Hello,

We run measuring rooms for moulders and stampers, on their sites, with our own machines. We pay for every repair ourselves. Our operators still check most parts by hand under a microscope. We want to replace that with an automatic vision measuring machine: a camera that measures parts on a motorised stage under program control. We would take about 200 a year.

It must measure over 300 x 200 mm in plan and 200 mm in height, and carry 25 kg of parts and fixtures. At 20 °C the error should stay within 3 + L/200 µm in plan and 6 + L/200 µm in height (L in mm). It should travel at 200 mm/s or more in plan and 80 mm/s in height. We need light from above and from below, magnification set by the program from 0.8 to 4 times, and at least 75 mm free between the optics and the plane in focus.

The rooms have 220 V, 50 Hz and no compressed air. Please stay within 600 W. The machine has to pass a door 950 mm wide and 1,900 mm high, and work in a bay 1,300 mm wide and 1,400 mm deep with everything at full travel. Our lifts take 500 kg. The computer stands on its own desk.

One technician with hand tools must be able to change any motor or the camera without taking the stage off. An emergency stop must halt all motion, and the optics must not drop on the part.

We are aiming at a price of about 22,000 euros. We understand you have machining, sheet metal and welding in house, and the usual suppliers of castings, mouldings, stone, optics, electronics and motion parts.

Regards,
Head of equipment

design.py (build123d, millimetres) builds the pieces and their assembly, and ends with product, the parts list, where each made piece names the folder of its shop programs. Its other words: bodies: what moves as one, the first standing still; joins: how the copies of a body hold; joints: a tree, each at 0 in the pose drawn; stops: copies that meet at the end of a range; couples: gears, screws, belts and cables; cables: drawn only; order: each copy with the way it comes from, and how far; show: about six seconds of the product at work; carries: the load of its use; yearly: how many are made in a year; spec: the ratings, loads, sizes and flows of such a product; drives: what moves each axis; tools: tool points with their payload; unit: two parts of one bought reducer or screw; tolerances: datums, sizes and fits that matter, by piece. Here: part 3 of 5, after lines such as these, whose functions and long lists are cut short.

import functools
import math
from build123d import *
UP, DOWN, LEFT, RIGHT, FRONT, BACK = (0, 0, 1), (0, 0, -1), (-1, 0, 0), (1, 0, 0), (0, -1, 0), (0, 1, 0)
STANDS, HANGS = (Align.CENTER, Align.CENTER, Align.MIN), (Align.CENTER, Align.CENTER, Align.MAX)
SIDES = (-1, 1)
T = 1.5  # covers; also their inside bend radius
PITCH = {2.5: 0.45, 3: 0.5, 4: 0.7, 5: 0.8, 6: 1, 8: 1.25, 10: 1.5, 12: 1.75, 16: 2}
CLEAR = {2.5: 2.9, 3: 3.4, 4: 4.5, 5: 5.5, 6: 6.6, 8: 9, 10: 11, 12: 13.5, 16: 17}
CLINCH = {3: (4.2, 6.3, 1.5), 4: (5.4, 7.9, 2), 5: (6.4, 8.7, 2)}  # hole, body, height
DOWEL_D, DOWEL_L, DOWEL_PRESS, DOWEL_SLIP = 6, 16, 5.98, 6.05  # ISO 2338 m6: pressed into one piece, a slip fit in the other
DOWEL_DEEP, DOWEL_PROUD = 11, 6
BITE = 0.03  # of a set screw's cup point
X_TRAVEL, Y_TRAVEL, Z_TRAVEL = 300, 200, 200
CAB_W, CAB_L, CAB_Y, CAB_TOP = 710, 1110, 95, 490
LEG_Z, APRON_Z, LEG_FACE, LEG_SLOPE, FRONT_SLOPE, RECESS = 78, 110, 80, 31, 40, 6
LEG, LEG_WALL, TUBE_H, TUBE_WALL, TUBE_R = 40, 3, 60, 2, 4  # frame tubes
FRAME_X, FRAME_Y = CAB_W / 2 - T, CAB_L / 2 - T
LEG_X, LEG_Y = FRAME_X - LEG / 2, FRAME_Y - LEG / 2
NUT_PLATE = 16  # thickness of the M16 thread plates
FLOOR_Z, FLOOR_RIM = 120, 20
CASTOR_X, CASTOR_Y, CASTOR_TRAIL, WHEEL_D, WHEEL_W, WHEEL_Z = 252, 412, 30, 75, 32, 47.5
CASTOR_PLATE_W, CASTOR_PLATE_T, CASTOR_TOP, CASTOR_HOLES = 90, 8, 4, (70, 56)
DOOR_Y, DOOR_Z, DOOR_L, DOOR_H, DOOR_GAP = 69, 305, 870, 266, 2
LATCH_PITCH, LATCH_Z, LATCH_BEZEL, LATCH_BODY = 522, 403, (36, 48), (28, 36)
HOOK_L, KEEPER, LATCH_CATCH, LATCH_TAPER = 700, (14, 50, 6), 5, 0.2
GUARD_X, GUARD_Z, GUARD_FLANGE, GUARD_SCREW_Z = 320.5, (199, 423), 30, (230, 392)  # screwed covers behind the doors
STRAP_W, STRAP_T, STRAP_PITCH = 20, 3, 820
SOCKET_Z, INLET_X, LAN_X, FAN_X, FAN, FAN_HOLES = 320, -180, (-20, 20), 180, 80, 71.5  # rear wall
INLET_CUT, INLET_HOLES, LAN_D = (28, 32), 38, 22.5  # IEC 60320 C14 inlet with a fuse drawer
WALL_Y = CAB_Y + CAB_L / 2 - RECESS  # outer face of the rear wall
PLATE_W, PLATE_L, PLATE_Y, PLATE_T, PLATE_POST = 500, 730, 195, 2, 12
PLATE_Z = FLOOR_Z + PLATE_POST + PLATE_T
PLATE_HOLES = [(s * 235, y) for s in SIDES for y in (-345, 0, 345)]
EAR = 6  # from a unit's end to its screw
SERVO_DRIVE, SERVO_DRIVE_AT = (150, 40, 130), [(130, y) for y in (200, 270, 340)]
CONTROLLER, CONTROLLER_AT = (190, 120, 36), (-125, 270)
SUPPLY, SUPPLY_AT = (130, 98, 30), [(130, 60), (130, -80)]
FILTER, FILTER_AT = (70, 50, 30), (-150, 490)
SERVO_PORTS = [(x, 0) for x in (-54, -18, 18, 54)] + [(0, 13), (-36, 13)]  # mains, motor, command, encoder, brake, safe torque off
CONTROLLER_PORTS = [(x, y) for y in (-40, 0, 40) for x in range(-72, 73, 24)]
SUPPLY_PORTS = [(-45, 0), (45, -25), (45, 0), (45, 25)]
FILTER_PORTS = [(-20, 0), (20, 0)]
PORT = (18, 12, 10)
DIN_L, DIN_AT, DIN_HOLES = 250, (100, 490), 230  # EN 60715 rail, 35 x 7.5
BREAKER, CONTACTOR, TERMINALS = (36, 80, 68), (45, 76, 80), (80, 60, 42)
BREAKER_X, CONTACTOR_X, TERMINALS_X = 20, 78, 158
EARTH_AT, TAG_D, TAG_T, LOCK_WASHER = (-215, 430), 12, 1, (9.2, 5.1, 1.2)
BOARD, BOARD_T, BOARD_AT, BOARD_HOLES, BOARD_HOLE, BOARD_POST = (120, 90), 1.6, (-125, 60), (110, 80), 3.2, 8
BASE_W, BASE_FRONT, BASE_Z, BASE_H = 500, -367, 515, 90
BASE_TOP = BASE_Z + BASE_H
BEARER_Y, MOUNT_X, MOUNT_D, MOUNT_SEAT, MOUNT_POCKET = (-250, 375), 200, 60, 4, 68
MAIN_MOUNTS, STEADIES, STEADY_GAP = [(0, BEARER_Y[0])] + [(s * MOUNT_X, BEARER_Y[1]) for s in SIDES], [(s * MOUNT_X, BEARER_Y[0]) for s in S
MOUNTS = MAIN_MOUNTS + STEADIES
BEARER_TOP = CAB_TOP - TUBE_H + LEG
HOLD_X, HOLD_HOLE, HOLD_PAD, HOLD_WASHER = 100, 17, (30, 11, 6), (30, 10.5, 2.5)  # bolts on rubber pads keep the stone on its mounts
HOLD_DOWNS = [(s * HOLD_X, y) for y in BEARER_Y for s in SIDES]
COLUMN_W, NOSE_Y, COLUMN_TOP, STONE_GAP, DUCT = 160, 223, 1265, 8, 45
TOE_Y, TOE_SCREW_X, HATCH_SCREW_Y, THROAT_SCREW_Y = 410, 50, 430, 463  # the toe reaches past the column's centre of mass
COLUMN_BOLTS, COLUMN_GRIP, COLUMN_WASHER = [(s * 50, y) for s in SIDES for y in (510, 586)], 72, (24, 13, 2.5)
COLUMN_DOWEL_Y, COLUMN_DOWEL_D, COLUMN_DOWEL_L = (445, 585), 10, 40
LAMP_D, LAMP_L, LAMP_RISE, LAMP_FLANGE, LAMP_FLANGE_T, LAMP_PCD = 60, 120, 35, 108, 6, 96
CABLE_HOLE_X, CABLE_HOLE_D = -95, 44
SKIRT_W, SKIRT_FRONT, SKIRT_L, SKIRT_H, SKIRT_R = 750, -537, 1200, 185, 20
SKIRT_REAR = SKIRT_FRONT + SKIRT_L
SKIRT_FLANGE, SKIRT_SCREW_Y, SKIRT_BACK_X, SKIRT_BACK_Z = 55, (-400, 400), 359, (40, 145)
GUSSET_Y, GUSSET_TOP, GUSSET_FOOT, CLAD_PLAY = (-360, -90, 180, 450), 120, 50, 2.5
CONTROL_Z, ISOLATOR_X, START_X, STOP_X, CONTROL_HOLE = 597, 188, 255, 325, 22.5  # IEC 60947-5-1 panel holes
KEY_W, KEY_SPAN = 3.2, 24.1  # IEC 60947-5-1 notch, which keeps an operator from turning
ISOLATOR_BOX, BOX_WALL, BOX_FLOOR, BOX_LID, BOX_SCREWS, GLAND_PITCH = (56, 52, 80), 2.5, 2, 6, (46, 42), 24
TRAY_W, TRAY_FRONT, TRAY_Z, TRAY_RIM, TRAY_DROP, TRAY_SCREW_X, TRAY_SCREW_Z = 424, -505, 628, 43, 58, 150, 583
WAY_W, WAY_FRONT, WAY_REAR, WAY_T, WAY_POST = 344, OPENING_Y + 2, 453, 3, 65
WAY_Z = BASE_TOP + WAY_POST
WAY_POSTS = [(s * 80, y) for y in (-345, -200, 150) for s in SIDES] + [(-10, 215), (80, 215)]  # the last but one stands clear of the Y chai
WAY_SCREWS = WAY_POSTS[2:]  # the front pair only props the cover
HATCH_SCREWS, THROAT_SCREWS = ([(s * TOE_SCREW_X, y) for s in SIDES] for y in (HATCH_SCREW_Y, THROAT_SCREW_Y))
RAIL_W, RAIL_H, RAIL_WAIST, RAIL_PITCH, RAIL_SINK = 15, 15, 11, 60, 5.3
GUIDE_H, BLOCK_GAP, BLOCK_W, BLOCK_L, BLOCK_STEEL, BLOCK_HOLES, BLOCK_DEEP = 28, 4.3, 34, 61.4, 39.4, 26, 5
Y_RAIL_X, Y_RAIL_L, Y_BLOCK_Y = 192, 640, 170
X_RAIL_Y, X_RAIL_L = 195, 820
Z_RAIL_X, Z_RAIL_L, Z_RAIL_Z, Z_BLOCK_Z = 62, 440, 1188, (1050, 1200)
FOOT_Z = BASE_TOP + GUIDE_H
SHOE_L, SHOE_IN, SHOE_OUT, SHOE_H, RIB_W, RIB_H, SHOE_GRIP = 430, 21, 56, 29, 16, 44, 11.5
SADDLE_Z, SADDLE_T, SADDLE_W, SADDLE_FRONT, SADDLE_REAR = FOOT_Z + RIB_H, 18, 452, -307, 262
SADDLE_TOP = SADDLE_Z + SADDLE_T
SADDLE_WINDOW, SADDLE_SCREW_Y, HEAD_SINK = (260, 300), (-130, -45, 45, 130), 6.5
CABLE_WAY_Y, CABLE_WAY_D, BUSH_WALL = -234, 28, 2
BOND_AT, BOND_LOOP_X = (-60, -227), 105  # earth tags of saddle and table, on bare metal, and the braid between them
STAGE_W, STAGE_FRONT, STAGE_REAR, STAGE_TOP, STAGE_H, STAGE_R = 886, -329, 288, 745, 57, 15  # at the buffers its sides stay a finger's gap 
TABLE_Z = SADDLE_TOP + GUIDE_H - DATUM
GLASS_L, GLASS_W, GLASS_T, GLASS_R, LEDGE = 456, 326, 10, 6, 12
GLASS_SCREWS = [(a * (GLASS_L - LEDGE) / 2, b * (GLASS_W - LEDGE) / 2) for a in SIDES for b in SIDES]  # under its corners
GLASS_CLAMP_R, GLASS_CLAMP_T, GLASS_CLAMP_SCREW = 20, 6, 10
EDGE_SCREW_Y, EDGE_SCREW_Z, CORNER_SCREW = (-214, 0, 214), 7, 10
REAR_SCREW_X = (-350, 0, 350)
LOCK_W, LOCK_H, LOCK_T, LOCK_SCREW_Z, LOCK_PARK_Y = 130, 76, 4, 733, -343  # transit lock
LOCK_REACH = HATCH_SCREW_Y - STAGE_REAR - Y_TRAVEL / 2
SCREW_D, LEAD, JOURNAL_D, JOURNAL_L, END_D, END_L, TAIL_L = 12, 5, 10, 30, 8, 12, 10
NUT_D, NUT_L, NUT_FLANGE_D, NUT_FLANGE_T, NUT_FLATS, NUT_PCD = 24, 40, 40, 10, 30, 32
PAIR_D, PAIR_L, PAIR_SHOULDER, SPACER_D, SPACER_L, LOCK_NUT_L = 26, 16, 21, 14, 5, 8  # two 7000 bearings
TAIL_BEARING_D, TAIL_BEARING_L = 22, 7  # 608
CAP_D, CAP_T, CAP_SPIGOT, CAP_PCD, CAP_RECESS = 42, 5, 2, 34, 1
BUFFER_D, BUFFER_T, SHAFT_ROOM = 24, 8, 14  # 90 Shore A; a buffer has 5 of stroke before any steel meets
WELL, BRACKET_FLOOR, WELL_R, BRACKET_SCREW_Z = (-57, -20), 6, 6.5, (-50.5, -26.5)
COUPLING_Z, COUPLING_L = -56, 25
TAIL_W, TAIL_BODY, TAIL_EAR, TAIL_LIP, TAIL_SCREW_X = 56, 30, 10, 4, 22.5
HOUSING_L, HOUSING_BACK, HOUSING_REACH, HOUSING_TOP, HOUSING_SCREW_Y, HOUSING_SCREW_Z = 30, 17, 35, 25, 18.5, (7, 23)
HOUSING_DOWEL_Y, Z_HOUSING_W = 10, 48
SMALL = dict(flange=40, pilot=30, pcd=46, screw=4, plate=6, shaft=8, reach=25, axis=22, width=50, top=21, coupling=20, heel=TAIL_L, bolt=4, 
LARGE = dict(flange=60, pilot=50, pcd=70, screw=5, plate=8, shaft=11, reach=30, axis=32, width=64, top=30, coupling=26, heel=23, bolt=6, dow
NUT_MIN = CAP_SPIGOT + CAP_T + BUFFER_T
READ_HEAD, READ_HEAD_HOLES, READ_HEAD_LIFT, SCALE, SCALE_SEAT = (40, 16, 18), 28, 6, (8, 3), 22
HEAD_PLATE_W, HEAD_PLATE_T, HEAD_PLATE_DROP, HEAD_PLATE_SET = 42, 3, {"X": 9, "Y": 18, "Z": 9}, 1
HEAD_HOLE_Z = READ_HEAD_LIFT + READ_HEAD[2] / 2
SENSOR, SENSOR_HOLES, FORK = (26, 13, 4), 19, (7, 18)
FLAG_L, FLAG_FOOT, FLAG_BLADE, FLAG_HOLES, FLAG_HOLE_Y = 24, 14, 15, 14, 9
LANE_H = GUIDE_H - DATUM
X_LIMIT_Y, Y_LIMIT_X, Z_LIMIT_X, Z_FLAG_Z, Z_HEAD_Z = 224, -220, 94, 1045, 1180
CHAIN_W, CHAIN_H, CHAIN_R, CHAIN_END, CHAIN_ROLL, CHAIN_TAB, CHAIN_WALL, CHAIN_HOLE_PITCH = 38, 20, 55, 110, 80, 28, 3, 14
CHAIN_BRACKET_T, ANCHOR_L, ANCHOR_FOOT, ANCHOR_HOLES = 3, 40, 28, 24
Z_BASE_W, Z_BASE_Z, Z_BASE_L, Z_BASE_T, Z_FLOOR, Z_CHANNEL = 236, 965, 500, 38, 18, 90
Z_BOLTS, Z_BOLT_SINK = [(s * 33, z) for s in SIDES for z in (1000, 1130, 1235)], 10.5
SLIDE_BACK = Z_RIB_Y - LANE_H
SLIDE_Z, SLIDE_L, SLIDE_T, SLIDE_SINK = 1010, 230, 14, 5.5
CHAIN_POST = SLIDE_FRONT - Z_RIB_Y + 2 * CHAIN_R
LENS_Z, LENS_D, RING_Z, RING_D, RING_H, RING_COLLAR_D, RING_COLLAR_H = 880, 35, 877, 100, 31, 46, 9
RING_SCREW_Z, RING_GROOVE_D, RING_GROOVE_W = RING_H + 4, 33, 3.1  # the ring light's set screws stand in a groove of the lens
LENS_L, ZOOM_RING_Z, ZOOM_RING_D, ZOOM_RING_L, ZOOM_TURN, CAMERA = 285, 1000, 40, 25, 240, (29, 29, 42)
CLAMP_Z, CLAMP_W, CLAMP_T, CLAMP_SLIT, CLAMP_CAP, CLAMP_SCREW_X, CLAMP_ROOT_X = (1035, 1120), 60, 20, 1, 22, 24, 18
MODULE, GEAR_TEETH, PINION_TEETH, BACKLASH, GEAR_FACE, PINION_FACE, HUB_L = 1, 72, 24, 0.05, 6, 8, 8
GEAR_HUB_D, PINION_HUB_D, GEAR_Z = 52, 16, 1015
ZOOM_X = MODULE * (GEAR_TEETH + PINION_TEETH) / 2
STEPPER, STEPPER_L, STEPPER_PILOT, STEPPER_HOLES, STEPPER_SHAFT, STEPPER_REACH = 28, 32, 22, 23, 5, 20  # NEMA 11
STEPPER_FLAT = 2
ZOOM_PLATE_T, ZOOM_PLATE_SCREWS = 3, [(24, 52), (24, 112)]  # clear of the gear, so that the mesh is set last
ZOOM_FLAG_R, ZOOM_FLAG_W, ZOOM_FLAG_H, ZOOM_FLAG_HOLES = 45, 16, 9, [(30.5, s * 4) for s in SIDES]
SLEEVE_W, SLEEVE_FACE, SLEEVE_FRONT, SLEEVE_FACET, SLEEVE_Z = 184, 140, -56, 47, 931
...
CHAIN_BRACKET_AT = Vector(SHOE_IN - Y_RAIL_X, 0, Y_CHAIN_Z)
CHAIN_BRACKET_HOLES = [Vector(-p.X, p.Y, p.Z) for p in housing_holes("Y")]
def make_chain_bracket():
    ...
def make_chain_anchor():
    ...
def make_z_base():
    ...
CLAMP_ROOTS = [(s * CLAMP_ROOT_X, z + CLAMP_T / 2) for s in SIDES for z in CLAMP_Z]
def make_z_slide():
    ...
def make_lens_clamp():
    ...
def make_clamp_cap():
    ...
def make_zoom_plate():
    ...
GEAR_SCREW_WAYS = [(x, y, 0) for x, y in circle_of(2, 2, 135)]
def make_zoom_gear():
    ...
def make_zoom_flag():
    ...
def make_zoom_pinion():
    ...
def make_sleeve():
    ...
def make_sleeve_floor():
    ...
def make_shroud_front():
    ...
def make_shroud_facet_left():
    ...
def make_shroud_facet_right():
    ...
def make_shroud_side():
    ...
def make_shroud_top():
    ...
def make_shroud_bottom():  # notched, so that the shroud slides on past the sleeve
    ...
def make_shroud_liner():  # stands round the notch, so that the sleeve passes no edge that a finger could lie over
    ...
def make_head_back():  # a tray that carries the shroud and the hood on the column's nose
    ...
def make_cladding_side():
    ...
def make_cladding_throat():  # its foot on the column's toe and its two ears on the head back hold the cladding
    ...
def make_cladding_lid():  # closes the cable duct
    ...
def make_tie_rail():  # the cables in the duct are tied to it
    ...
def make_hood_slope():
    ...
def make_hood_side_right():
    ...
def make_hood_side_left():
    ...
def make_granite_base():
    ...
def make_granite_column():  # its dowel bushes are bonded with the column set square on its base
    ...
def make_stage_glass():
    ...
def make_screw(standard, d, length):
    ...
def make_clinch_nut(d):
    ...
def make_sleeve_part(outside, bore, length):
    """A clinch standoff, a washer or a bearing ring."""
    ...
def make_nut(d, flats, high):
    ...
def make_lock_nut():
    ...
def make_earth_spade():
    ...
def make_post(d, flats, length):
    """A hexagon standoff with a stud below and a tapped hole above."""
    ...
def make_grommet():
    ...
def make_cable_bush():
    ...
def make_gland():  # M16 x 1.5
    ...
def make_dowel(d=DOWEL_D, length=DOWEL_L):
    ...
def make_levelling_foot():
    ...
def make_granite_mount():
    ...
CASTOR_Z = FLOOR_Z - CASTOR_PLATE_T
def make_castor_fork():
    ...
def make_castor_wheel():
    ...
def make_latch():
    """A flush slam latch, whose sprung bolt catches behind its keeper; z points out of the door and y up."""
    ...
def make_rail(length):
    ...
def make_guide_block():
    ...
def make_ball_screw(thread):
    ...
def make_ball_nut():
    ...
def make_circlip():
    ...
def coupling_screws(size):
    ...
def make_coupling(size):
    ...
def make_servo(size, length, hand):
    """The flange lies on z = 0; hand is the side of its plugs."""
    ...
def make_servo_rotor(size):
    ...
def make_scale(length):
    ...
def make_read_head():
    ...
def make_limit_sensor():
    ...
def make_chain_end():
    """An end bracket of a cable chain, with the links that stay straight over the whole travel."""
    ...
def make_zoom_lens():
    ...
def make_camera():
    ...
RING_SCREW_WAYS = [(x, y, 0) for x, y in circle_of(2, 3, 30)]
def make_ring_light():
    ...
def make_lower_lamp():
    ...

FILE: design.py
def make_stepper():
    with BuildPart() as stepper:
        Box(STEPPER, STEPPER, STEPPER_L, align=STANDS)
        chamfer(stepper.edges().filter_by(Axis.Z), 1)
        disc(STEPPER_PILOT, -2, 0)
        disc(STEPPER_SHAFT + 0.05, -2, 5, Mode.SUBTRACT)
        disc(14.1, 4, 24, Mode.SUBTRACT)
        drilled([(x, y, 0) for x, y in square(STEPPER_HOLES)], DOWN, 2.5, 4.5)
    return stepper.part


def make_stepper_rotor():
    with BuildPart() as rotor:
        disc(STEPPER_SHAFT, -STEPPER_REACH, 5)
        block((STEPPER_FLAT, STEPPER_SHAFT), (-STEPPER_SHAFT, STEPPER_SHAFT), (-STEPPER_REACH, -3), Mode.SUBTRACT)
        disc(14, 4.05, 23.95)
    return rotor.part


# Bought: controls, with z out of the panel and y up
def spigot(mode=Mode.ADD):
    """The barbed end of an operator, on which its contact block snaps."""
    disc(18, -20, -16, mode)
    disc(18.8, -20, -19, mode)


def barrel(top, foot):
    """An operator's thread, with the lug that stands in the panel's notch between two heights."""
    disc(22, -16, 0)  # M22 x 1
    block((0.1 - KEY_W / 2, KEY_W / 2 - 0.1), (0, KEY_SPAN - CONTROL_HOLE / 2 - 0.2), (0.2 + foot, top))
    spigot()


def make_isolator_plate():
    with BuildPart() as plate:
        with BuildSketch():
            RectangleRounded(48, 48, 4)
        extrude(amount=6)
        disc(42, 6, 17)
        barrel(0, -T - BOX_FLOOR)
        disc(6, 5, 17, Mode.SUBTRACT)
        disc(10, 2, 5, Mode.SUBTRACT)
    return plate.part


def make_isolator_knob():
    with BuildPart() as knob:
        disc(37, 17, 25)
        extrude(outline(Plane.XY.offset(17), [(-5, -24), (5, -24), (6, 17), (-6, 17)], dict.fromkeys(range(4), 3)), amount=15)
        disc(6, 5, 17)
        disc(10, 2, 5)
    return knob.part


def make_start_bezel():
    with BuildPart() as bezel:
        disc(33, 0, 6)
        chamfer(bezel.edges().group_by(Axis.Z)[-1], 2)
        barrel(0, -T)
        disc(24, 2, 6, Mode.SUBTRACT)
    return bezel.part


def make_start_cap():
    with BuildPart() as cap:
        disc(24, 2, 7.5)
        fillet(cap.edges().group_by(Axis.Z)[-1], 1)
    return cap.part


def make_stop_guard():
    with BuildPart() as guard:
        with BuildSketch():
            RectangleRounded(54, 60, 22)
        extrude(amount=30)
        with BuildSketch(Plane.XY.offset(2)):
            RectangleRounded(48, 54, 19)
        extrude(amount=30, mode=Mode.SUBTRACT)
        extrude(outline(Plane.YZ, [(-22, 31), (-11, 13), (11, 13), (22, 31)], {1: 8, 2: 8}), amount=30, both=True, mode=Mode.SUBTRACT)
        keyed_hole(Plane.XY.offset(2), 2)
    return guard.part


def make_stop_body():
    with BuildPart() as body:
        disc(29, 2, 12)
        disc(22, 0, 2)
        barrel(2, -T)
        disc(20, 6, 12, Mode.SUBTRACT)
    return body.part


def make_stop_mushroom():
    with BuildPart() as mushroom:
        disc(34, 18, 30)
        fillet(mushroom.edges().group_by(Axis.Z)[-1], 4)
        disc(20, 6, 18)
    return mushroom.part


CONTACT_BACK = 60


def make_contact_block():
    with BuildPart() as contacts:
        block((-18, 18), (-20, 20), (-CONTACT_BACK, -16))
        spigot(Mode.SUBTRACT)
        drilled([(x, y, -CONTACT_BACK) for x, y in square(20, 26)], DOWN, 6, 3)
    return contacts.part


def make_isolator_box():  # shuts in the isolator's mains terminals; the panel nut holds it
    w, h, depth = ISOLATOR_BOX
    with BuildPart() as box:
        with BuildSketch():
            RectangleRounded(w, h, 3)
        extrude(amount=-depth)
        with BuildSketch(Plane.XY.offset(-BOX_FLOOR)):
            Rectangle(w - 2 * BOX_WALL, h - 2 * BOX_WALL)
            with Locations(*square(*BOX_SCREWS)):
                RectangleRounded(8, 8, 2, mode=Mode.SUBTRACT)
        extrude(amount=-depth, mode=Mode.SUBTRACT)
        keyed_hole(Plane.XY, BOX_FLOOR)
        drilled([(x, y, -depth) for x, y in square(*BOX_SCREWS)], DOWN, 3, 10)
    return box.part


def make_isolator_lid():
    with BuildPart() as lid:
        with BuildSketch():
            RectangleRounded(*ISOLATOR_BOX[:2], 3)
            with Locations(*square(*BOX_SCREWS)):
                Circle(CLEAR[3] / 2, mode=Mode.SUBTRACT)
            with GridLocations(GLAND_PITCH, 1, 2, 1):
                Circle(16 / 2, mode=Mode.SUBTRACT)
        extrude(amount=BOX_LID)
    return lid.part


# Bought: electrics
def sockets(ports, z):
    with Locations(*[(x, y, z) for x, y in ports]):
        Box(*PORT, align=STANDS)


def make_unit(size, ports):
    """A boxed unit with a mounting ear at each end, vents in its sides and keyed plugs on top."""
    length, width, high = size
    with BuildPart() as unit:
        Box(*size, align=STANDS)
        Box(length + 4 * EAR, 24, 2, align=STANDS)
        drilled([(s * (length / 2 + EAR), 0, 2) for s in SIDES], UP, CLEAR[4], 2)
        with Locations(*[(x, s * width / 2, high / 2) for s in SIDES for x in range(15 - length // 2, length // 2 - 10, 15)]):
            Box(4, 3, 0.6 * high, mode=Mode.SUBTRACT)
        sockets(ports, high)
    return unit.part


def make_din_rail():
    half = [(13.5, 0), (13.5, 6.5), (17.5, 6.5), (17.5, 7.5), (12.5, 7.5), (12.5, 1)]
    with BuildPart() as rail:
        extrude(outline(Plane.YZ, half + [(-y, z) for y, z in half[::-1]]), amount=DIN_L / 2, both=True)
        drilled([(s * DIN_HOLES / 2, 0, 1) for s in SIDES], UP, CLEAR[4], 1)
    return rail.part


def make_din_unit(size):
    """Switchgear that snaps over the rail; its terminals lie on the two shoulders."""
    width, length, high = size
    half = [(17.5, 7.5), (17.5, 6.5), (17.1, 6.5), (18.5, 3), (length / 2, 3), (length / 2, high - 18), (22, high - 18), (22, high)]
    with BuildPart() as unit:
        extrude(outline(Plane.YZ, half + [(-y, z) for y, z in half[::-1]]), amount=width / 2, both=True)
        block((-8, 8), (-5, 5), (high, high + 5))
    return unit.part


def make_mains_inlet():
    w, h = INLET_CUT[0] / 2 - 0.3, INLET_CUT[1] / 2 - 0.3
    with BuildPart() as inlet:
        with BuildSketch():
            RectangleRounded(INLET_HOLES + 10, 2 * h + 6, 4)
        extrude(amount=3)
        with BuildSketch():
            RectangleRounded(2 * w, 2 * h, 2)
        extrude(amount=-28)
        block((-12, 12), (-4, 12), (-14, 3), Mode.SUBTRACT)
        for x, y in ((-7, 2), (7, 2), (0, 6)):
            block((x - 1, x + 1), (y - 2, y + 2), (-14, -2))
        block((-11, 11), (-14, -7), (3, 4))  # fuse drawer
        drilled([(s * INLET_HOLES / 2, 0, 3) for s in SIDES], UP, CLEAR[3], 3)
    return inlet.part


LAN_L = 30


def make_lan_socket():
    with BuildPart() as socket:
        disc(28, 0, 3)
        disc(22, -LAN_L, 0)
        block((-6, 6), (-4, 4), (-11, 3), Mode.SUBTRACT)
    return socket.part


FAN_T, FAN_FLANGE = 25, 4


def make_fan():
    with BuildPart() as fan:
        with BuildSketch(Plane.XY, Plane.XY.offset(FAN_FLANGE - FAN_T)):
            RectangleRounded(FAN, FAN, 4)
            with Locations(*square(FAN_HOLES)):
                Circle(4.3 / 2, mode=Mode.SUBTRACT)
        extrude(amount=-FAN_FLANGE)
        disc(FAN - 1, -FAN_T, 0)
        with BuildSketch():
            Circle(FAN / 2 - 2)
            Circle(16, mode=Mode.SUBTRACT)
            with PolarLocations(FAN / 4 + 5, 7):
                Rectangle(FAN / 2 - 12, 5, mode=Mode.SUBTRACT)
        extrude(amount=-FAN_T, mode=Mode.SUBTRACT)
    return fan.part


# Where the sub-assemblies stand
CABINET = Pos(0, CAB_Y, 0)
LEGS = [CABINET * Pos(x, y, 0) for x, y in square(2 * LEG_X, 2 * LEG_Y)]
CASTORS = [CABINET * Pos(x, y, CASTOR_Z) for x, y in square(2 * CASTOR_X, 2 * CASTOR_Y)]
CROSS_Y = FRAME_Y - RECESS - LEG / 2
DOORS = [Location((s * FRAME_X, CAB_Y + DOOR_Y, DOOR_Z), (0, 0, 90 - s * 90)) for s in SIDES]
LATCHES = [frame((s * CAB_W / 2, CAB_Y + DOOR_Y + k * LATCH_PITCH / 2, LATCH_Z), (s, 0, 0), (0, s, 0)) for s in SIDES for k in SIDES]
ISOLATOR, START, STOP = (frame((x, SKIRT_FRONT, CONTROL_Z), FRONT, RIGHT) for x in (ISOLATOR_X, START_X, STOP_X))
INLET, FAN_AT, *LANS = (frame((x, WALL_Y, SOCKET_Z), BACK, LEFT) for x in (INLET_X, FAN_X, *LAN_X))
MOTORS = {a: d["at"] * Pos(0, 0, motor_face(d["size"])) for a, d in DRIVES.items()}
TAILS = {a: d["at"] * Pos(0, 0, d["thread"]) for a, d in DRIVES.items()}
SCALES = {"X": HEADS["X"] * Pos(0, 0, GUIDE_H), "Y": HEADS["Y"] * Pos(0, 0, GUIDE_H), "Z": HEADS["Z"] * Pos(Z_HEAD_Z - SLIDE_Z - SLIDE_L / 2, 0, GUIDE_H)}
HEAD_PLATES = {a: head * Pos(0, READ_HEAD[1] / 2, 0) for a, head in HEADS.items()}
SCALE_L = {"X": X_TRAVEL + 40, "Y": Y_TRAVEL + 40, "Z": Z_TRAVEL + 24}
STEPPER_AT = Pos(ZOOM_X, 0, CLAMP_Z[0])
PINION_TURN = 180 / PINION_TEETH
PINION_AT = Location((ZOOM_X, 0, GEAR_Z - (PINION_FACE - GEAR_FACE) / 2), (0, 0, PINION_TURN))
GUARDS = [Location((s * GUARD_X, CAB_Y + DOOR_Y, 0), (0, 0, 90 - s * 90)) for s in SIDES]
LOCK_PARKED = Location((0, LOCK_PARK_Y, FLOOR_Z + T), (0, 0, 180))
BOX_LID_AT = ISOLATOR * Pos(0, 0, -T - ISOLATOR_BOX[2]) * Rot(180, 0, 0)
BONDS = [Pos(*BOND_AT, SADDLE_TOP), frame((*BOND_AT, TABLE_Z), DOWN, RIGHT)]
TAGS = [Pos(*EARTH_AT, PLATE_Z), *BONDS]
KEEPERS = [Pos(s * (FRAME_X - KEEPER[0] / 2), CAB_Y + DOOR_Y + k * LATCH_PITCH / 2, CAB_TOP - TUBE_H) for s in SIDES for k in SIDES]
GUSSETS = [Location((s * (SKIRT_W / 2 - T), y, CAB_TOP + T), (0, 0, 90 + s * 90)) for s in SIDES for y in GUSSET_Y]
# Earth spades, by the sheet that each is welded to
SPADES = {
    "Cabinet floor-1": frame((-275, 440, FLOOR_Z + T), UP),
    "Door-1": frame((-FRAME_X, 550, 260), RIGHT),
    "Door-2": frame((FRAME_X, 550, 260), LEFT),
    "Skirt side left-1": frame((T - SKIRT_W / 2, 560, 560), RIGHT),
    "Cladding lid-1": frame((-75, CLAD_REAR - T, 730), FRONT),
    "Head back-1": frame((97, HEAD_REAR, 1070), BACK, LEFT),
    "Cladding side-2": frame((CLAD_W / 2 - T, 560, 900), LEFT),
    "Hood side right-1": frame((HOOD_W / 2 - T, 400, 1330), LEFT),
    "Shroud top-1": frame((40, 250, HEAD_Z + HEAD_H - T), DOWN),
    "Way cover-1": frame((CABLE_HOLE_X, -70, WAY_Z), DOWN),
    "Way hatch-1": frame((-120, 420, WAY_Z), DOWN),
    "Drip tray-1": frame((-100, -395, TRAY_Z), DOWN),
}


def seats(points, face):
    return [frame(p, face) for p in points]


def seats_on(places, points, face=UP):
    return [place * frame(p, face) for place in places for p in points]


def rail_seats(rails, length):
    return seats_on(rails, [(x, 0, RAIL_H - RAIL_SINK) for x in rail_holes(length)])


def block_seats(blocks, grip):
    return seats_on(blocks, [(x, y, GUIDE_H + grip) for x, y in square(BLOCK_HOLES)])


def drive_seats(axes, points, face):
    return [DRIVES[a]["at"] * frame(p, face) for a in axes for p in points(DRIVES[a])]


def bracket_screws(d):
    return [(x, BRACKET_FLOOR - d["size"]["axis"], z) for x, z in bracket_holes(d["size"])[0]]


def motor_screws(d):
    return [(x, y, motor_face(d["size"]) - d["size"]["plate"]) for x, y in circle_of(d["size"]["pcd"])]


def radial_seats(place, ways, radius, z):
    return [place * frame((x * (radius - BITE), y * (radius - BITE), z), (x, y, 0)) for x, y, _ in ways]


CAP, BUTTON, GRUB = "ISO4762", "ISO7380", "ISO4026"
# Screws: standard, thread, length, and the seat of each head. Those of the drives, guides, sensors and optics go in with medium threadlocker.
SCREWS = {
    "Castor screw": (CAP, 8, 12, seats_on(CASTORS, [(x, y, -CASTOR_TOP) for x, y in square(*CASTOR_HOLES)], DOWN)),
    "Inlet screw": (BUTTON, 3, 8, seats_on([INLET], [(s * INLET_HOLES / 2, 0, 3) for s in SIDES])),
    "Fan screw": (BUTTON, 4, 12, seats_on([FAN_AT], [(x, y, 0) for x, y in square(FAN_HOLES)])),
    "Unit screw": (BUTTON, 4, 8, seats([(x, y, PLATE_Z + 2) for x, y in UNIT_SCREWS] + [(x, y, PLATE_Z + 1) for x, y in DIN_SCREWS], UP)),
    "Board screw": (BUTTON, 3, 6, seats([(x, y, PLATE_Z + BOARD_POST + BOARD_T) for x, y in BOARD_SCREWS], UP)),
    "Earth screw": (BUTTON, 5, 8, seats([(*EARTH_AT, PLATE_Z + TAG_T + LOCK_WASHER[2])], UP)),
    "Plate screw": (BUTTON, 5, 10, seats([(x, y + PLATE_Y, PLATE_Z) for x, y in PLATE_HOLES], UP)),
    "Guard screw": (BUTTON, 5, 8, seats_on(GUARDS, [(T, s * STRAP_PITCH / 2, z) for s in SIDES for z in GUARD_SCREW_Z], RIGHT)),
    "Transit screw": (BUTTON, 5, 16, seats_on([LOCK_PARKED], [(s * TOE_SCREW_X, LOCK_REACH, LOCK_T) for s in SIDES])),
    "Hold-down bolt": (CAP, 10, 120, seats([(x, y, BEARER_TOP - LEG - HOLD_PAD[2] - HOLD_WASHER[2]) for x, y in HOLD_DOWNS], DOWN)),

    "Tray screw": (BUTTON, 5, 12, seats([(s * TRAY_SCREW_X, BASE_FRONT - T, TRAY_SCREW_Z) for s in SIDES], FRONT)),
    "Isolator lid screw": (BUTTON, 3, 12, seats_on([BOX_LID_AT], [(x, y, BOX_LID) for x, y in square(*BOX_SCREWS)])),
    "Bond screw": (BUTTON, 5, 12, seats_on(BONDS, [(0, 0, TAG_T + LOCK_WASHER[2])])),
    "Column bolt": (CAP, 12, 100, seats([(x, y, BASE_TOP - COLUMN_GRIP - COLUMN_WASHER[2]) for x, y in COLUMN_BOLTS], DOWN)),
    "Lamp screw": (CAP, 4, 16, seats([(x, y, BASE_TOP + LAMP_FLANGE_T) for x, y in circle_of(LAMP_PCD, 3, 90)], UP)),
    "Way cover screw": (BUTTON, 4, 8, seats([(x, y, WAY_Z + WAY_T) for x, y in WAY_SCREWS], UP)),
    "Hatch screw": (BUTTON, 5, 16, seats([(x, y, WAY_Z + WAY_T) for x, y in HATCH_SCREWS], UP)),
    "X rail screw": (CAP, 4, 20, rail_seats(X_RAILS, X_RAIL_L)),
    "Y rail screw": (CAP, 4, 20, rail_seats(Y_RAILS, Y_RAIL_L)),
    "Z rail screw": (CAP, 4, 20, rail_seats(Z_RAILS, Z_RAIL_L)),
    "X block screw": (CAP, 4, 16, block_seats(X_BLOCKS, SADDLE_T - HEAD_SINK)),
    "Y block screw": (CAP, 4, 16, block_seats(Y_BLOCKS, SHOE_GRIP)),
    "Z block screw": (CAP, 4, 12, block_seats(Z_BLOCKS, SLIDE_T - HEAD_SINK)),
    "Saddle screw": (CAP, 6, 25, seats([(s * Y_RAIL_X, y, SADDLE_TOP - HEAD_SINK) for s in SIDES for y in SADDLE_SCREW_Y], UP)),
    "Bearing cap screw": (CAP, 3, 12, drive_seats("XYZ", lambda d: [(x, y, CAP_SPIGOT + CAP_T) for x, y in CAP_HOLES], UP)),
    "Ball nut screw": (BUTTON, 4, 20, drive_seats("XYZ", lambda d: [(x, y, d["nut"]) for x, y in circle_of(NUT_PCD)], DOWN)),
    "Coupling screw": (CAP, 2.5, 8, drive_seats("XYZ", lambda d: [(x, y, z + COUPLING_Z) for x, y, z in coupling_screws(d["size"])], BACK)),
    "Motor screw": (CAP, 4, 12, drive_seats("XZ", motor_screws, DOWN)),
    "Y motor screw": (CAP, 5, 16, drive_seats("Y", motor_screws, DOWN)),
    "Bracket screw": (CAP, 4, 16, drive_seats("XZ", bracket_screws, BACK)),
    "Y bracket screw": (CAP, 6, 20, drive_seats("Y", bracket_screws, BACK)),
    "Tail screw": (CAP, 4, 20, drive_seats("XYZ", lambda d: [(s * TAIL_SCREW_X, TAIL_EAR - d["size"]["axis"], d["thread"] + TAIL_MID) for s in SIDES], BACK)),
    "Housing screw": (CAP, 5, 65, seats_on([HOUSINGS["X"], HOUSINGS["Y"]], [(-HOUSING_BACK, HOUSING_SCREW_Y, z) for z in HOUSING_SCREW_Z], LEFT)),
    "Z housing screw": (CAP, 5, 16, seats_on([HOUSINGS["Z"]], [(x, y + SLIDE_T - SLIDE_SINK, z) for x, y, z in Z_HOUSING_HOLES], BACK)),
    "Read head screw": (BUTTON, 3, 8, seats_on(HEAD_PLATES.values(), [(s * READ_HEAD_HOLES / 2, HEAD_PLATE_T, HEAD_HOLE_Z) for s in SIDES], BACK)),
    "Head plate screw": (BUTTON, 4, 12, [at * frame((s * READ_HEAD_HOLES / 2, HEAD_PLATE_T, -HEAD_PLATE_DROP[a]), BACK) for a, at in HEAD_PLATES.items() for s in SIDES]),
    "Sensor screw": (CAP, 3, 10, seats_on(sum(LIMITS.values(), []), [(s * SENSOR_HOLES / 2, 0, SENSOR[2]) for s in SIDES])),
    "Flag screw": (BUTTON, 3, 8, seats_on(FLAGS.values(), [(s * FLAG_HOLES / 2, FLAG_HOLE_Y, LANE_H - T) for s in SIDES], DOWN)),
    "Chain anchor screw": (BUTTON, 4, 10, seats_on(CHAINS.values(), [(x, 0, CHAIN_WALL) for x in CHAIN_HOLES])),
    "Chain end screw": (BUTTON, 4, 8, seats_on(MOVING_ENDS.values(), [(x, 0, CHAIN_WALL) for x in CHAIN_HOLES])),
    "Anchor foot screw": (BUTTON, 4, 10, seats([p + (0, 0, T) for p in ANCHOR_SCREWS], UP)),
    "Chain bracket screw": (BUTTON, 5, 12, seats([p + (CHAIN_BRACKET_T, 0, 0) for p in CHAIN_BRACKET_HOLES], RIGHT)),
    "Glass levelling screw": (GRUB, 5, 12, seats([(x, y, STAGE_TOP - GLASS_T - 12) for x, y in GLASS_SCREWS], DOWN)),
    "Glass clamp screw": (BUTTON, 4, 10, seats_on(GLASS_CLAMP_PLACES, [(0, GLASS_CLAMP_SCREW, GLASS_CLAMP_T - 2.5)])),
    "Stage screw": (BUTTON, 3, 8, [frame((s * STAGE_W / 2, y, STAGE_TOP - EDGE_SCREW_Z), (s, 0, 0)) for s in SIDES for y in EDGE_SCREW_Y]
                    + seats([(x, STAGE_REAR, STAGE_TOP - EDGE_SCREW_Z) for x in REAR_SCREW_X], BACK)),
    "Stage front screw": (BUTTON, 3, 6, seats([(s * (STAGE_W / 2 - CORNER_SCREW), STAGE_FRONT, STAGE_TOP - STAGE_H + CORNER_SCREW) for s in SIDES], FRONT)),
    "Z base bolt": (CAP, 10, 25, seats([(x, NOSE_Y - Z_FLOOR + Z_BOLT_SINK, z) for x, z in Z_BOLTS], FRONT)),
    "Clamp root screw": (CAP, 5, 20, seats([(x, SLIDE_BACK - SLIDE_SINK, z) for x, z in CLAMP_ROOTS], BACK)),
    "Clamp screw": (CAP, 4, 30, seats([(s * CLAMP_SCREW_X, -CLAMP_SLIT / 2 - CLAMP_CAP, z + CLAMP_T / 2) for s in SIDES for z in CLAMP_Z], FRONT)),
    "Zoom plate screw": (CAP, 3, 8, seats([(x, y, CLAMP_Z[0] - ZOOM_PLATE_T) for x, y in ZOOM_PLATE_SCREWS], DOWN)),
    "Stepper screw": (CAP, 2.5, 6, seats_on([STEPPER_AT], [(x, y, -ZOOM_PLATE_T) for x, y in square(STEPPER_HOLES)], DOWN)),
    "Zoom sensor screw": (CAP, 3, 10, seats_on([ZOOM_SENSOR], [(s * SENSOR_HOLES / 2, 0, SENSOR[2]) for s in SIDES])),
    "Zoom flag screw": (BUTTON, 3, 6, seats_on([ZOOM_FLAG], [(x, y, -T) for x, y in ZOOM_FLAG_HOLES], DOWN)),
    "Gear set screw": (GRUB, 3, 5, radial_seats(Pos(0, 0, GEAR_Z), GEAR_SCREW_WAYS, ZOOM_RING_D / 2 + 5, -HUB_L / 2)),
    "Pinion set screw": (GRUB, 3, 6, radial_seats(PINION_AT, [RIGHT], STEPPER_FLAT + 6, PINION_FACE + HUB_L / 2)),
    "Ring set screw": (GRUB, 3, 6, radial_seats(Pos(0, 0, RING_Z), RING_SCREW_WAYS, RING_GROOVE_D / 2 + 6, RING_SCREW_Z)),
    "Sleeve screw": (BUTTON, 4, 8, seats([(s * SLEEVE_SCREW_X, SLEEVE_REAR - T, z) for s in SIDES for z in SLEEVE_SCREW_Z], FRONT)),
    "Head back screw": (BUTTON, 5, 12, [frame((s * (COLUMN_W / 2 + T), BACK_TAB_Y, z), (s, 0, 0)) for s in SIDES for z in BACK_TAB_Z]),
    "Head post screw": (BUTTON, 5, 10, seats([(x, HEAD_REAR, z) for x, z in HEAD_POSTS], BACK)),
    "Shroud screw": (BUTTON, 4, 6, [frame((s * HEAD_SCREW_X, HEAD_SCREW_Y, HEAD_Z + z), way) for z, way in ((0, DOWN), (HEAD_H, UP)) for s in SIDES]),
    "Hood screw": (BUTTON, 4, 6, seats([(s * HOOD_SCREW_X, HEAD_REAR - T, z) for s in SIDES for z in HOOD_SCREW_Z], FRONT)),
    "Tie rail screw": (BUTTON, 4, 8, seats([(x, STONE_REAR + TIE_POST + T, z) for x, z in TIE_POSTS], BACK)),
    "Lid screw": (BUTTON, 5, 10, seats([(x, CLAD_REAR, z) for x, z in LID_POSTS], BACK)),
    "Throat screw": (BUTTON, 5, 12, seats([(x, y, WAY_Z + T) for x, y in THROAT_SCREWS], UP)),
    "Throat ear screw": (BUTTON, 4, 6, seats([(s * THROAT_EAR_X, HEAD_REAR - T, THROAT_EAR_Z) for s in SIDES], FRONT)),
    "Cladding screw": (BUTTON, 3, 6, [frame((s * CLAD_W / 2, CLAD_SCREW_Y, z), (s, 0, 0)) for s in SIDES for z in CLAD_SCREW_Z]),
    "Skirt screw": (BUTTON, 5, 8, seats([(s * LEG_X, CAB_Y + y, CAB_TOP - TUBE_WALL) for s in SIDES for y in SKIRT_SCREW_Y], DOWN)),
    "Skirt back screw": (BUTTON, 4, 6, seats([(s * SKIRT_BACK_X, SKIRT_REAR, CAB_TOP + z) for s in SIDES for z in SKIRT_BACK_Z], BACK)),
}


def behind(screws, depth):
    return [seat * Pos(0, 0, -depth) * Rot(180, 0, 0) for seat in SCREWS[screws][3]]


# Clinch nuts: thread, and where each lies behind its screw
CLINCHED = {
    "Inlet nut": (3, behind("Inlet screw", 3 + T)),
    "Unit nut": (4, seats([(x, y, PLATE_Z - PLATE_T) for x, y in UNIT_SCREWS + DIN_SCREWS], DOWN)),
    "Earth nut": (5, behind("Earth screw", LOCK_WASHER[2] + TAG_T + PLATE_T)),
    "Chain bracket nut": (4, behind("Chain end screw", CHAIN_WALL + CHAIN_BRACKET_T)[:2]),
    "Chain anchor nut": (4, behind("Chain anchor screw", CHAIN_WALL + T)[:2]),
    "Transit nut": (5, behind("Transit screw", LOCK_T + T)),
    "Throat nut": (4, behind("Throat ear screw", 2 * T)),
    "Stage nut": (3, behind("Stage front screw", 2 * T)),
    "Shroud nut": (4, behind("Shroud screw", 2 * T)),
    "Hood nut": (4, behind("Hood screw", 2 * T)),
    "Cladding nut": (3, behind("Cladding screw", 2 * T)),
    "Skirt nut": (5, behind("Skirt screw", TUBE_WALL + T)),
    "Skirt back nut": (4, behind("Skirt back screw", 2 * T)),
}


def copies(piece, places):
    return [place * piece for place in places]


def screws(name):
    return copies(make_screw(*SCREWS[name][:3]), SCREWS[name][3])


def clinch_nuts(name):
    return copies(make_clinch_nut(CLINCHED[name][0]), CLINCHED[name][1])


def in_drives(piece, z, axes="XYZ"):
    return copies(piece, [DRIVES[a]["at"] * Pos(0, 0, z) for a in axes])


if __name__ == "__main__":
    assembly = Compound(children=[
        *copies(make_leg(), [leg * Pos(0, 0, LEG_Z + NUT_PLATE) for leg in LEGS]),  # Leg
        *copies(make_bottom_rail(), [Pos(s * LEG_X, CAB_Y, FLOOR_Z + TUBE_H / 2) for s in SIDES]),  # Bottom rail
        *copies(make_top_rail(), [Pos(s * LEG_X, CAB_Y, CAB_TOP - TUBE_H / 2) for s in SIDES]),  # Top rail
        *copies(make_cross_rail(), [Pos(0, CAB_Y + s * CROSS_Y, FLOOR_Z + TUBE_H / 2) for s in SIDES] + [Pos(0, CAB_Y - CROSS_Y, CAB_TOP - TUBE_H / 2)]),  # Cross rail
        *copies(make_bearer(), [Pos(0, y, BEARER_TOP - LEG / 2) for y in BEARER_Y]),  # Bearer
        *copies(make_thread_plate(), [leg * Pos(0, 0, LEG_Z) for leg in LEGS] + [Pos(x, y, BEARER_TOP) for x, y in MOUNTS]),  # Thread plate
        *copies(make_castor_plate(), [Pos(0, CAB_Y + s * CASTOR_Y, FLOOR_Z) for s in SIDES]),  # Castor plate
        Pos(0, CAB_Y, FLOOR_Z) * make_cabinet_floor(),  # Cabinet floor-1
        *copies(make_side_wall(), [Pos(s * (FRAME_X + T / 2), CAB_Y, 0) for s in SIDES]),  # Side wall
        Pos(0, CAB_Y - CAB_L / 2, 0) * make_front_wall(),  # Front wall-1
        Location((0, CAB_Y + CAB_L / 2, 0), (0, 0, 180)) * make_rear_wall(),  # Rear wall-1
        *copies(make_door(), DOORS),  # Door
        *copies(make_door_hook(), [door * Pos(0, 0, FLOOR_Z + TUBE_H - DOOR_Z) for door in DOORS]),  # Door hook
        *copies(make_latch(), LATCHES),  # Latch
        *copies(make_latch_keeper(), KEEPERS),  # Latch keeper
        *copies(make_guard_strap(), [guard * Pos(0, s * STRAP_PITCH / 2, 0) for guard in GUARDS for s in SIDES]),  # Guard strap
        *copies(make_door_guard(), GUARDS),  # Door guard
        LOCK_PARKED * make_transit_lock(),  # Transit lock-1
        *copies(make_earth_spade(), SPADES.values()),  # Earth spade
        *copies(make_levelling_foot(), LEGS),  # Levelling foot
        *copies(make_nut(16, 24, 8), [leg * Pos(0, 0, LEG_Z - 8) for leg in LEGS] + [Pos(x, y, BEARER_TOP + NUT_PLATE) for x, y in MOUNTS]),  # Jam nut
        *copies(make_castor_fork(), CASTORS),  # Castor fork
        *copies(make_castor_wheel(), [castor * frame((0, CASTOR_TRAIL, WHEEL_Z - CASTOR_Z), RIGHT) for castor in CASTORS]),  # Castor wheel
        *copies(make_sleeve_part(7.1, 5, PLATE_POST), [Pos(x, y + PLATE_Y, FLOOR_Z) for x, y in PLATE_HOLES]),  # Plate standoff
        Pos(0, PLATE_Y, PLATE_Z) * make_electrics_plate(),  # Electrics plate-1
        *copies(make_unit(SERVO_DRIVE, SERVO_PORTS), [Pos(x, y, PLATE_Z) for x, y in SERVO_DRIVE_AT]),  # Servo drive
        Pos(*CONTROLLER_AT, PLATE_Z) * make_unit(CONTROLLER, CONTROLLER_PORTS),  # Motion controller-1
        Pos(*SUPPLY_AT[0], PLATE_Z) * make_unit(SUPPLY, SUPPLY_PORTS),  # Control supply-1
        Pos(*SUPPLY_AT[1], PLATE_Z) * make_unit(SUPPLY, SUPPLY_PORTS),  # Lighting supply-1
        Pos(*FILTER_AT, PLATE_Z) * make_unit(FILTER, FILTER_PORTS),  # Mains filter-1
        Pos(*DIN_AT, PLATE_Z) * make_din_rail(),  # DIN rail-1
        Pos(BREAKER_X, DIN_AT[1], PLATE_Z) * make_din_unit(BREAKER),  # Breaker-1
        Pos(CONTACTOR_X, DIN_AT[1], PLATE_Z) * make_din_unit(CONTACTOR),  # Contactor-1
        Pos(TERMINALS_X, DIN_AT[1], PLATE_Z) * make_din_unit(TERMINALS),  # Terminal row-1
        *copies(make_sleeve_part(TAG_D, 5.3, TAG_T), TAGS),  # Earth tag
        *copies(make_sleeve_part(*LOCK_WASHER), [tag * Pos(0, 0, TAG_T) for tag in TAGS]),  # Earth lock washer
        *copies(make_sleeve_part(CLINCH[3][0], 3, PLATE_T + BOARD_POST), [Pos(x, y, PLATE_Z - PLATE_T) for x, y in BOARD_SCREWS]),  # Board standoff
        Pos(*BOARD_AT, PLATE_Z + BOARD_POST) * make_lighting_board(),  # Lighting board-1
        INLET * make_mains_inlet(),  # Mains inlet-1
        *copies(make_lan_socket(), LANS),  # Ethernet socket
        FAN_AT * Pos(0, 0, -T) * make_fan(),  # Fan-1
        *copies(make_lock_nut(), behind("Fan screw", T + FAN_FLANGE)),  # Fan nut
        *copies(make_granite_mount(), [Pos(x, y, BASE_Z + MOUNT_SEAT - STEADY_GAP * ((x, y) in STEADIES)) for x, y in MOUNTS]),  # Granite mount
        Pos(0, 0, BASE_Z) * make_granite_base(),  # Granite base-1
        Pos(0, 0, BASE_TOP) * make_granite_column(),  # Granite column-1
        *copies(make_sleeve_part(*COLUMN_WASHER), behind("Column bolt", 0)),  # Column washer
        *copies(make_dowel(COLUMN_DOWEL_D, COLUMN_DOWEL_L), [Pos(0, y, BASE_TOP - COLUMN_DOWEL_L / 2) for y in COLUMN_DOWEL_Y]),  # Column dowel
        *copies(make_sleeve_part(*HOLD_WASHER), behind("Hold-down bolt", 0)),  # Hold-down washer
        *copies(make_sleeve_part(*HOLD_PAD), behind("Hold-down bolt", HOLD_WASHER[2])),  # Hold-down pad
        *copies(make_dowel(), seats(X_PINS + Y_PINS, DOWN)),  # Datum pin
        Pos(0, 0, TRAY_Z) * make_drip_tray(),  # Drip tray-1
        Pos(0, 0, BASE_TOP) * make_lower_lamp(),  # Lower lamp-1
        *copies(make_rail(X_RAIL_L), X_RAILS),  # X rail
        *copies(make_rail(Y_RAIL_L), Y_RAILS),  # Y rail
        *copies(make_rail(Z_RAIL_L), Z_RAILS),  # Z rail
        *copies(make_guide_block(), X_BLOCKS + Y_BLOCKS + Z_BLOCKS),  # Guide block
        *in_drives(make_motor_bracket(), 0, "XZ"),  # Motor bracket
        DRIVES["Y"]["at"] * make_y_motor_bracket(),  # Y motor bracket-1
        *copies(make_tail_support(), [TAILS["X"], TAILS["Z"]]),  # Tail support
        TAILS["Y"] * make_y_tail_support(),  # Y tail support-1
        *copies(make_nut_housing(), [HOUSINGS["X"], HOUSINGS["Y"]]),  # Nut housing
        HOUSINGS["Z"] * make_z_nut_housing(),  # Z nut housing-1
        DRIVES["X"]["at"] * make_ball_screw(DRIVES["X"]["thread"]),  # X ball screw-1
        *in_drives(make_ball_screw(DRIVES["Y"]["thread"]), 0, "YZ"),  # Ball screw
        HOUSINGS["X"] * make_ball_nut(),  # X ball nut-1
        *copies(make_ball_nut(), [HOUSINGS["Y"], HOUSINGS["Z"]]),  # Ball nut
        *in_drives(make_sleeve_part(PAIR_D, 15.1, PAIR_L), -PAIR_L),  # Fixed bearing outer
        *in_drives(make_sleeve_part(15, JOURNAL_D, PAIR_L), -PAIR_L),  # Fixed bearing inner
        *copies(make_sleeve_part(TAIL_BEARING_D, 12.6, TAIL_BEARING_L), TAILS.values()),  # Tail bearing outer
        *copies(make_sleeve_part(12.5, END_D, TAIL_BEARING_L), TAILS.values()),  # Tail bearing inner
        *copies(make_circlip(), [tail * Pos(0, 0, TAIL_BEARING_L) for tail in TAILS.values()]),  # Circlip
        *in_drives(make_bearing_cap(), 0),  # Bearing cap
        *in_drives(make_bearing_spacer(), -PAIR_L - SPACER_L),  # Bearing spacer
        *in_drives(make_nut(JOURNAL_D, 16, LOCK_NUT_L), -PAIR_L - SPACER_L - LOCK_NUT_L),  # Bearing nut
        *copies(make_buffer(), [p for a, d in DRIVES.items() for p in (d["at"] * Pos(0, 0, NUT_MIN - BUFFER_T), TAILS[a] * Pos(0, 0, -TAIL_LIP - BUFFER_T))]),  # Buffer
        *in_drives(make_coupling(SMALL), COUPLING_Z, "XZ"),  # Coupling
        *in_drives(make_coupling(LARGE), COUPLING_Z, "Y"),  # Y coupling
        MOTORS["X"] * make_servo(SMALL, DRIVES["X"]["motor"], 1),  # X servo-1
        MOTORS["Y"] * make_servo(LARGE, DRIVES["Y"]["motor"], -1),  # Y servo-1
        MOTORS["Z"] * make_servo(SMALL, DRIVES["Z"]["motor"], 1),  # Z servo-1
        MOTORS["X"] * make_servo_rotor(SMALL),  # X servo rotor-1
        MOTORS["Y"] * make_servo_rotor(LARGE),  # Y servo rotor-1
        MOTORS["Z"] * make_servo_rotor(SMALL),  # Z servo rotor-1
        *copies(make_dowel(), drive_seats("XZ", lambda d: [(x, BRACKET_FLOOR - d["size"]["axis"], z) for x, z in bracket_holes(d["size"])[1]], FRONT)),  # Bracket dowel
        *copies(make_dowel(), seats_on([HOUSINGS["X"], HOUSINGS["Y"]], [(HOUSING_REACH + DOWEL_PROUD, HOUSING_DOWEL_Y, z) for z in HOUSING_SCREW_Z], LEFT)),  # Housing dowel
        SCALES["X"] * make_scale(SCALE_L["X"]),  # X scale-1
        SCALES["Y"] * make_scale(SCALE_L["Y"]),  # Y scale-1
        SCALES["Z"] * make_scale(SCALE_L["Z"]),  # Z scale-1
        *copies(make_read_head(), HEADS.values()),  # Read head
        *copies(make_head_plate(), [HEAD_PLATES["X"], HEAD_PLATES["Z"]]),  # Head plate
        HEAD_PLATES["Y"] * make_y_head_plate(),  # Y head plate-1
        *copies(make_limit_sensor(), sum(LIMITS.values(), [])),  # Limit sensor
        *copies(make_limit_flag(), [flag * Pos(0, 0, LANE_H) for flag in FLAGS.values()]),  # Limit flag
        *copies(make_chain_end(), CHAINS.values()),  # Chain fixed end
        *copies(make_chain_end(), MOVING_ENDS.values()),  # Chain moving end
        Pos(CHAIN_BRACKET_AT) * make_chain_bracket(),  # Chain bracket-1
        Pos(ANCHOR_AT) * make_chain_anchor(),  # Chain anchor-1
        *copies(make_post(4, 7, CHAIN_POST), seats_on([MOVING_ENDS["Z"]], [(x, 0, -CHAIN_POST) for x in CHAIN_HOLES])),  # Chain post
        *copies(make_post(4, 7, WAY_POST), [Pos(x, y, BASE_TOP) for x, y in WAY_POSTS]),  # Way cover post
        Pos(0, 0, WAY_Z) * make_way_cover(),  # Way cover-1
        Pos(0, 0, WAY_Z) * make_way_hatch(),  # Way hatch-1
        *copies(make_saddle_foot(), [Location((s * Y_RAIL_X, 0, FOOT_Z), (0, 0, 90 - s * 90)) for s in SIDES]),  # Saddle foot
        Pos(Y_RAIL_X, 0, SADDLE_Z + DOWEL_PROUD - DOWEL_L) * make_dowel(),  # Saddle dowel-1
        Pos(0, 0, SADDLE_Z) * make_saddle(),  # Saddle-1
        Pos(-Y_RAIL_X, CABLE_WAY_Y, SADDLE_TOP) * make_cable_bush(),  # Cable bush-1
        Pos(0, 0, TABLE_Z) * make_table(),  # Table-1
        Pos(0, 0, STAGE_TOP) * make_stage_glass(),  # Stage glass-1
        *copies(make_glass_clamp(), GLASS_CLAMP_PLACES),  # Glass clamp
        Pos(0, 0, STAGE_TOP) * make_stage_front(),  # Stage front-1
        Pos(-STAGE_W / 2, 0, STAGE_TOP) * make_stage_side_left(),  # Stage side left-1
        Pos(STAGE_W / 2, 0, STAGE_TOP) * make_stage_side_right(),  # Stage side right-1
        Pos(0, STAGE_REAR, STAGE_TOP) * make_stage_back(),  # Stage back-1
        Pos(0, NOSE_Y, Z_BASE_Z) * make_z_base(),  # Z base-1
        Pos(0, SLIDE_BACK, SLIDE_Z) * make_z_slide(),  # Z slide-1
        *copies(make_lens_clamp(), [Pos(0, 0, z) for z in CLAMP_Z]),  # Lens clamp
        *copies(make_clamp_cap(), [Pos(0, 0, z) for z in CLAMP_Z]),  # Clamp cap

        Pos(0, 0, LENS_Z) * make_zoom_lens(),  # Zoom lens-1
        Pos(0, 0, ZOOM_RING_Z) * make_sleeve_part(ZOOM_RING_D, LENS_D - 2.95, ZOOM_RING_L),  # Zoom ring-1
        Pos(0, 0, GEAR_Z) * make_zoom_gear(),  # Zoom gear-1
        ZOOM_FLAG * make_zoom_flag(),  # Zoom flag-1
        ZOOM_SENSOR * make_limit_sensor(),  # Zoom sensor-1
        PINION_AT * make_zoom_pinion(),  # Zoom pinion-1
        Pos(0, 0, CLAMP_Z[0]) * make_zoom_plate(),  # Zoom plate-1
        STEPPER_AT * make_stepper(),  # Zoom stepper-1
        STEPPER_AT * Rot(0, 0, PINION_TURN) * make_stepper_rotor(),  # Zoom stepper rotor-1
        Pos(0, 0, LENS_Z + LENS_L) * make_camera(),  # Camera-1
        Pos(0, 0, RING_Z) * make_ring_light(),  # Ring light-1
        *copies(make_post(4, 7, SLEEVE_POST), [seat * Pos(0, 0, -T - SLEEVE_POST) for seat in SCREWS["Sleeve screw"][3]]),  # Sleeve post
        Pos(0, 0, SLEEVE_Z) * make_sleeve(),  # Sleeve-1
        Pos(0, 0, SLEEVE_Z) * make_sleeve_floor(),  # Sleeve floor-1
        Pos(*RING_LEAD_AT, SLEEVE_Z) * make_grommet(),  # Grommet-1
        Pos(0, 0, HEAD_Z) * make_head_back(),  # Head back-1
        *copies(make_post(5, 8, HEAD_POST), seats([(x, NOSE_Y, z) for x, z in HEAD_POSTS], BACK)),  # Head post
        Pos(0, 0, HEAD_Z) * make_shroud_front(),  # Shroud front-1
        Pos(0, 0, HEAD_Z) * make_shroud_facet_left(),  # Shroud facet left-1
        Pos(0, 0, HEAD_Z) * make_shroud_facet_right(),  # Shroud facet right-1
        *copies(make_shroud_side(), [Pos(T - HEAD_W, 0, HEAD_Z), Pos(0, 0, HEAD_Z)]),  # Shroud side
        Pos(0, 0, HEAD_Z) * make_shroud_top(),  # Shroud top-1
        Pos(0, 0, HEAD_Z) * make_shroud_bottom(),  # Shroud bottom-1
        Pos(0, 0, HEAD_Z) * make_shroud_liner(),  # Shroud liner-1
        *copies(make_cladding_side(), [Pos(s * (CLAD_W - T) / 2, 0, 0) for s in SIDES]),  # Cladding side
        Pos(0, 0, 0) * make_cladding_throat(),  # Cladding throat-1
        Pos(0, 0, 0) * make_cladding_lid(),  # Cladding lid-1
        *copies(make_post(5, 8, DUCT), seats([(x, STONE_REAR, z) for x, z in LID_POSTS], BACK)),  # Lid post
        *copies(make_post(4, 7, TIE_POST), seats([(x, STONE_REAR, z) for x, z in TIE_POSTS], BACK)),  # Tie post
        *copies(make_tie_rail(), [Pos(0, STONE_REAR + TIE_POST, z) for z in TIE_RAIL_Z]),  # Tie rail
        Pos(0, 0, 0) * make_hood_slope(),  # Hood slope-1
        Pos(-HOOD_W / 2, 0, 0) * make_hood_side_left(),  # Hood side left-1
        Pos(HOOD_W / 2, 0, 0) * make_hood_side_right(),  # Hood side right-1
        Pos(0, 0, CAB_TOP) * make_skirt_deck(),  # Skirt deck-1
        Pos(-SKIRT_W / 2, 0, CAB_TOP) * make_skirt_side_left(),  # Skirt side left-1
        Pos(SKIRT_W / 2, 0, CAB_TOP) * make_skirt_side_right(),  # Skirt side right-1
        *copies(make_skirt_gusset(), GUSSETS),  # Skirt gusset
        Pos(0, SKIRT_REAR, CAB_TOP) * make_skirt_back(),  # Skirt back-1
        ISOLATOR * make_isolator_plate(),  # Isolator plate-1
        ISOLATOR * make_isolator_knob(),  # Isolator knob-1
        START * make_start_bezel(),  # Start bezel-1
        START * make_start_cap(),  # Start cap-1
        STOP * make_stop_guard(),  # Stop guard-1
        STOP * make_stop_body(),  # Stop body-1
        STOP * make_stop_mushroom(),  # Stop mushroom-1
        *copies(make_nut(22, 27, 5), [at * Pos(0, 0, -T - 5) for at in (ISOLATOR * Pos(0, 0, -BOX_FLOOR), START, STOP, *LANS)]),  # Panel nut
        ISOLATOR * Pos(0, 0, -T) * make_isolator_box(),  # Isolator box-1
        BOX_LID_AT * make_isolator_lid(),  # Isolator lid-1
        *copies(make_gland(), [BOX_LID_AT * Pos(s * GLAND_PITCH / 2, 0, BOX_LID) for s in SIDES]),  # Cable gland
        ISOLATOR * make_contact_block(),  # Isolator contacts-1
        START * make_contact_block(),  # Start contacts-1
        STOP * make_contact_block(),  # Stop contacts-1
        *screws("Castor screw"),  # Castor screw
        *screws("Inlet screw"),  # Inlet screw
        *screws("Fan screw"),  # Fan screw
        *screws("Unit screw"),  # Unit screw
        *screws("Board screw"),  # Board screw
        *screws("Earth screw"),  # Earth screw
        *screws("Plate screw"),  # Plate screw
        *screws("Guard screw"),  # Guard screw
        *screws("Transit screw"),  # Transit screw
        *screws("Hold-down bolt"),  # Hold-down bolt
        *screws("Tray screw"),  # Tray screw
        *screws("Isolator lid screw"),  # Isolator lid screw
        *screws("Bond screw"),  # Bond screw
        *screws("Column bolt"),  # Column bolt
        *screws("Lamp screw"),  # Lamp screw
        *screws("Way cover screw"),  # Way cover screw
        *screws("Hatch screw"),  # Hatch screw
        *screws("X rail screw"),  # X rail screw
        *screws("Y rail screw"),  # Y rail screw
        *screws("Z rail screw"),  # Z rail screw
        *screws("X block screw"),  # X block screw
        *screws("Y block screw"),  # Y block screw
        *screws("Z block screw"),  # Z block screw
        *screws("Saddle screw"),  # Saddle screw
        *screws("Bearing cap screw"),  # Bearing cap screw
        *screws("Ball nut screw"),  # Ball nut screw
        *screws("Coupling screw"),  # Coupling screw
        *screws("Motor screw"),  # Motor screw
        *screws("Y motor screw"),  # Y motor screw
        *screws("Bracket screw"),  # Bracket screw
        *screws("Y bracket screw"),  # Y bracket screw
        *screws("Tail screw"),  # Tail screw
        *screws("Housing screw"),  # Housing screw
        *screws("Z housing screw"),  # Z housing screw
        *screws("Read head screw"),  # Read head screw
        *screws("Head plate screw"),  # Head plate screw
        *screws("Sensor screw"),  # Sensor screw
        *screws("Flag screw"),  # Flag screw
        *screws("Chain anchor screw"),  # Chain anchor screw
        *screws("Chain end screw"),  # Chain end screw
        *screws("Anchor foot screw"),  # Anchor foot screw
        *screws("Chain bracket screw"),  # Chain bracket screw
        *screws("Glass levelling screw"),  # Glass levelling screw
        *screws("Glass clamp screw"),  # Glass clamp screw
        *screws("Stage screw"),  # Stage screw
        *screws("Stage front screw"),  # Stage front screw
        *screws("Z base bolt"),  # Z base bolt
        *screws("Clamp root screw"),  # Clamp root screw
        *screws("Clamp screw"),  # Clamp screw
        *screws("Zoom plate screw"),  # Zoom plate screw
        *screws("Stepper screw"),  # Stepper screw
        *screws("Zoom sensor screw"),  # Zoom sensor screw
        *screws("Zoom flag screw"),  # Zoom flag screw
        *screws("Gear set screw"),  # Gear set screw
        *screws("Pinion set screw"),  # Pinion set screw
        *screws("Ring set screw"),  # Ring set screw
        *screws("Sleeve screw"),  # Sleeve screw
        *screws("Head back screw"),  # Head back screw
        *screws("Head post screw"),  # Head post screw
        *screws("Shroud screw"),  # Shroud screw
        *screws("Hood screw"),  # Hood screw
        *screws("Tie rail screw"),  # Tie rail screw
        *screws("Lid screw"),  # Lid screw
        *screws("Throat screw"),  # Throat screw
        *screws("Throat ear screw"),  # Throat ear screw
        *screws("Cladding screw"),  # Cladding screw
        *screws("Skirt screw"),  # Skirt screw
        *screws("Skirt back screw"),  # Skirt back screw
        *clinch_nuts("Inlet nut"),  # Inlet nut
        *clinch_nuts("Unit nut"),  # Unit nut
        *clinch_nuts("Earth nut"),  # Earth nut
        *clinch_nuts("Chain bracket nut"),  # Chain bracket nut
        *clinch_nuts("Chain anchor nut"),  # Chain anchor nut
        *clinch_nuts("Transit nut"),  # Transit nut
        *clinch_nuts("Throat nut"),  # Throat nut
        *clinch_nuts("Stage nut"),  # Stage nut
        *clinch_nuts("Shroud nut"),  # Shroud nut
        *clinch_nuts("Hood nut"),  # Hood nut
        *clinch_nuts("Cladding nut"),  # Cladding nut
        *clinch_nuts("Skirt nut"),  # Skirt nut
        *clinch_nuts("Skirt back nut"),  # Skirt back nut
    ])


def every(name, count=None):
    count = count or len(SCREWS[name][3] if name in SCREWS else CLINCHED[name][1])
    return [f"{name}-{k + 1}" for k in range(count)]


def share(name, axis, axes="XYZ", count=None):
    """The copies that belong to one axis."""
    names = every(name, count)
    each = len(names) // len(axes)
    return names[axes.index(axis) * each:][:each]


def listed(vector):
    return [round(v, 3) + 0.0 for v in Vector(vector)]


def way(place, direction=UP):
    return Vector(listed(spot(place, *direction) - place.position))


def thread(d, start, end, male=False, pitch=None):
    return {"male": male, "d": d, "pitch": pitch or PITCH[d], "from": listed(start), "to": listed(end)}


def made(name, material, finish, **more):
    return {name: {"folder": name.lower().replace(" ", "_"), "material": material, "finish": finish, **more}}
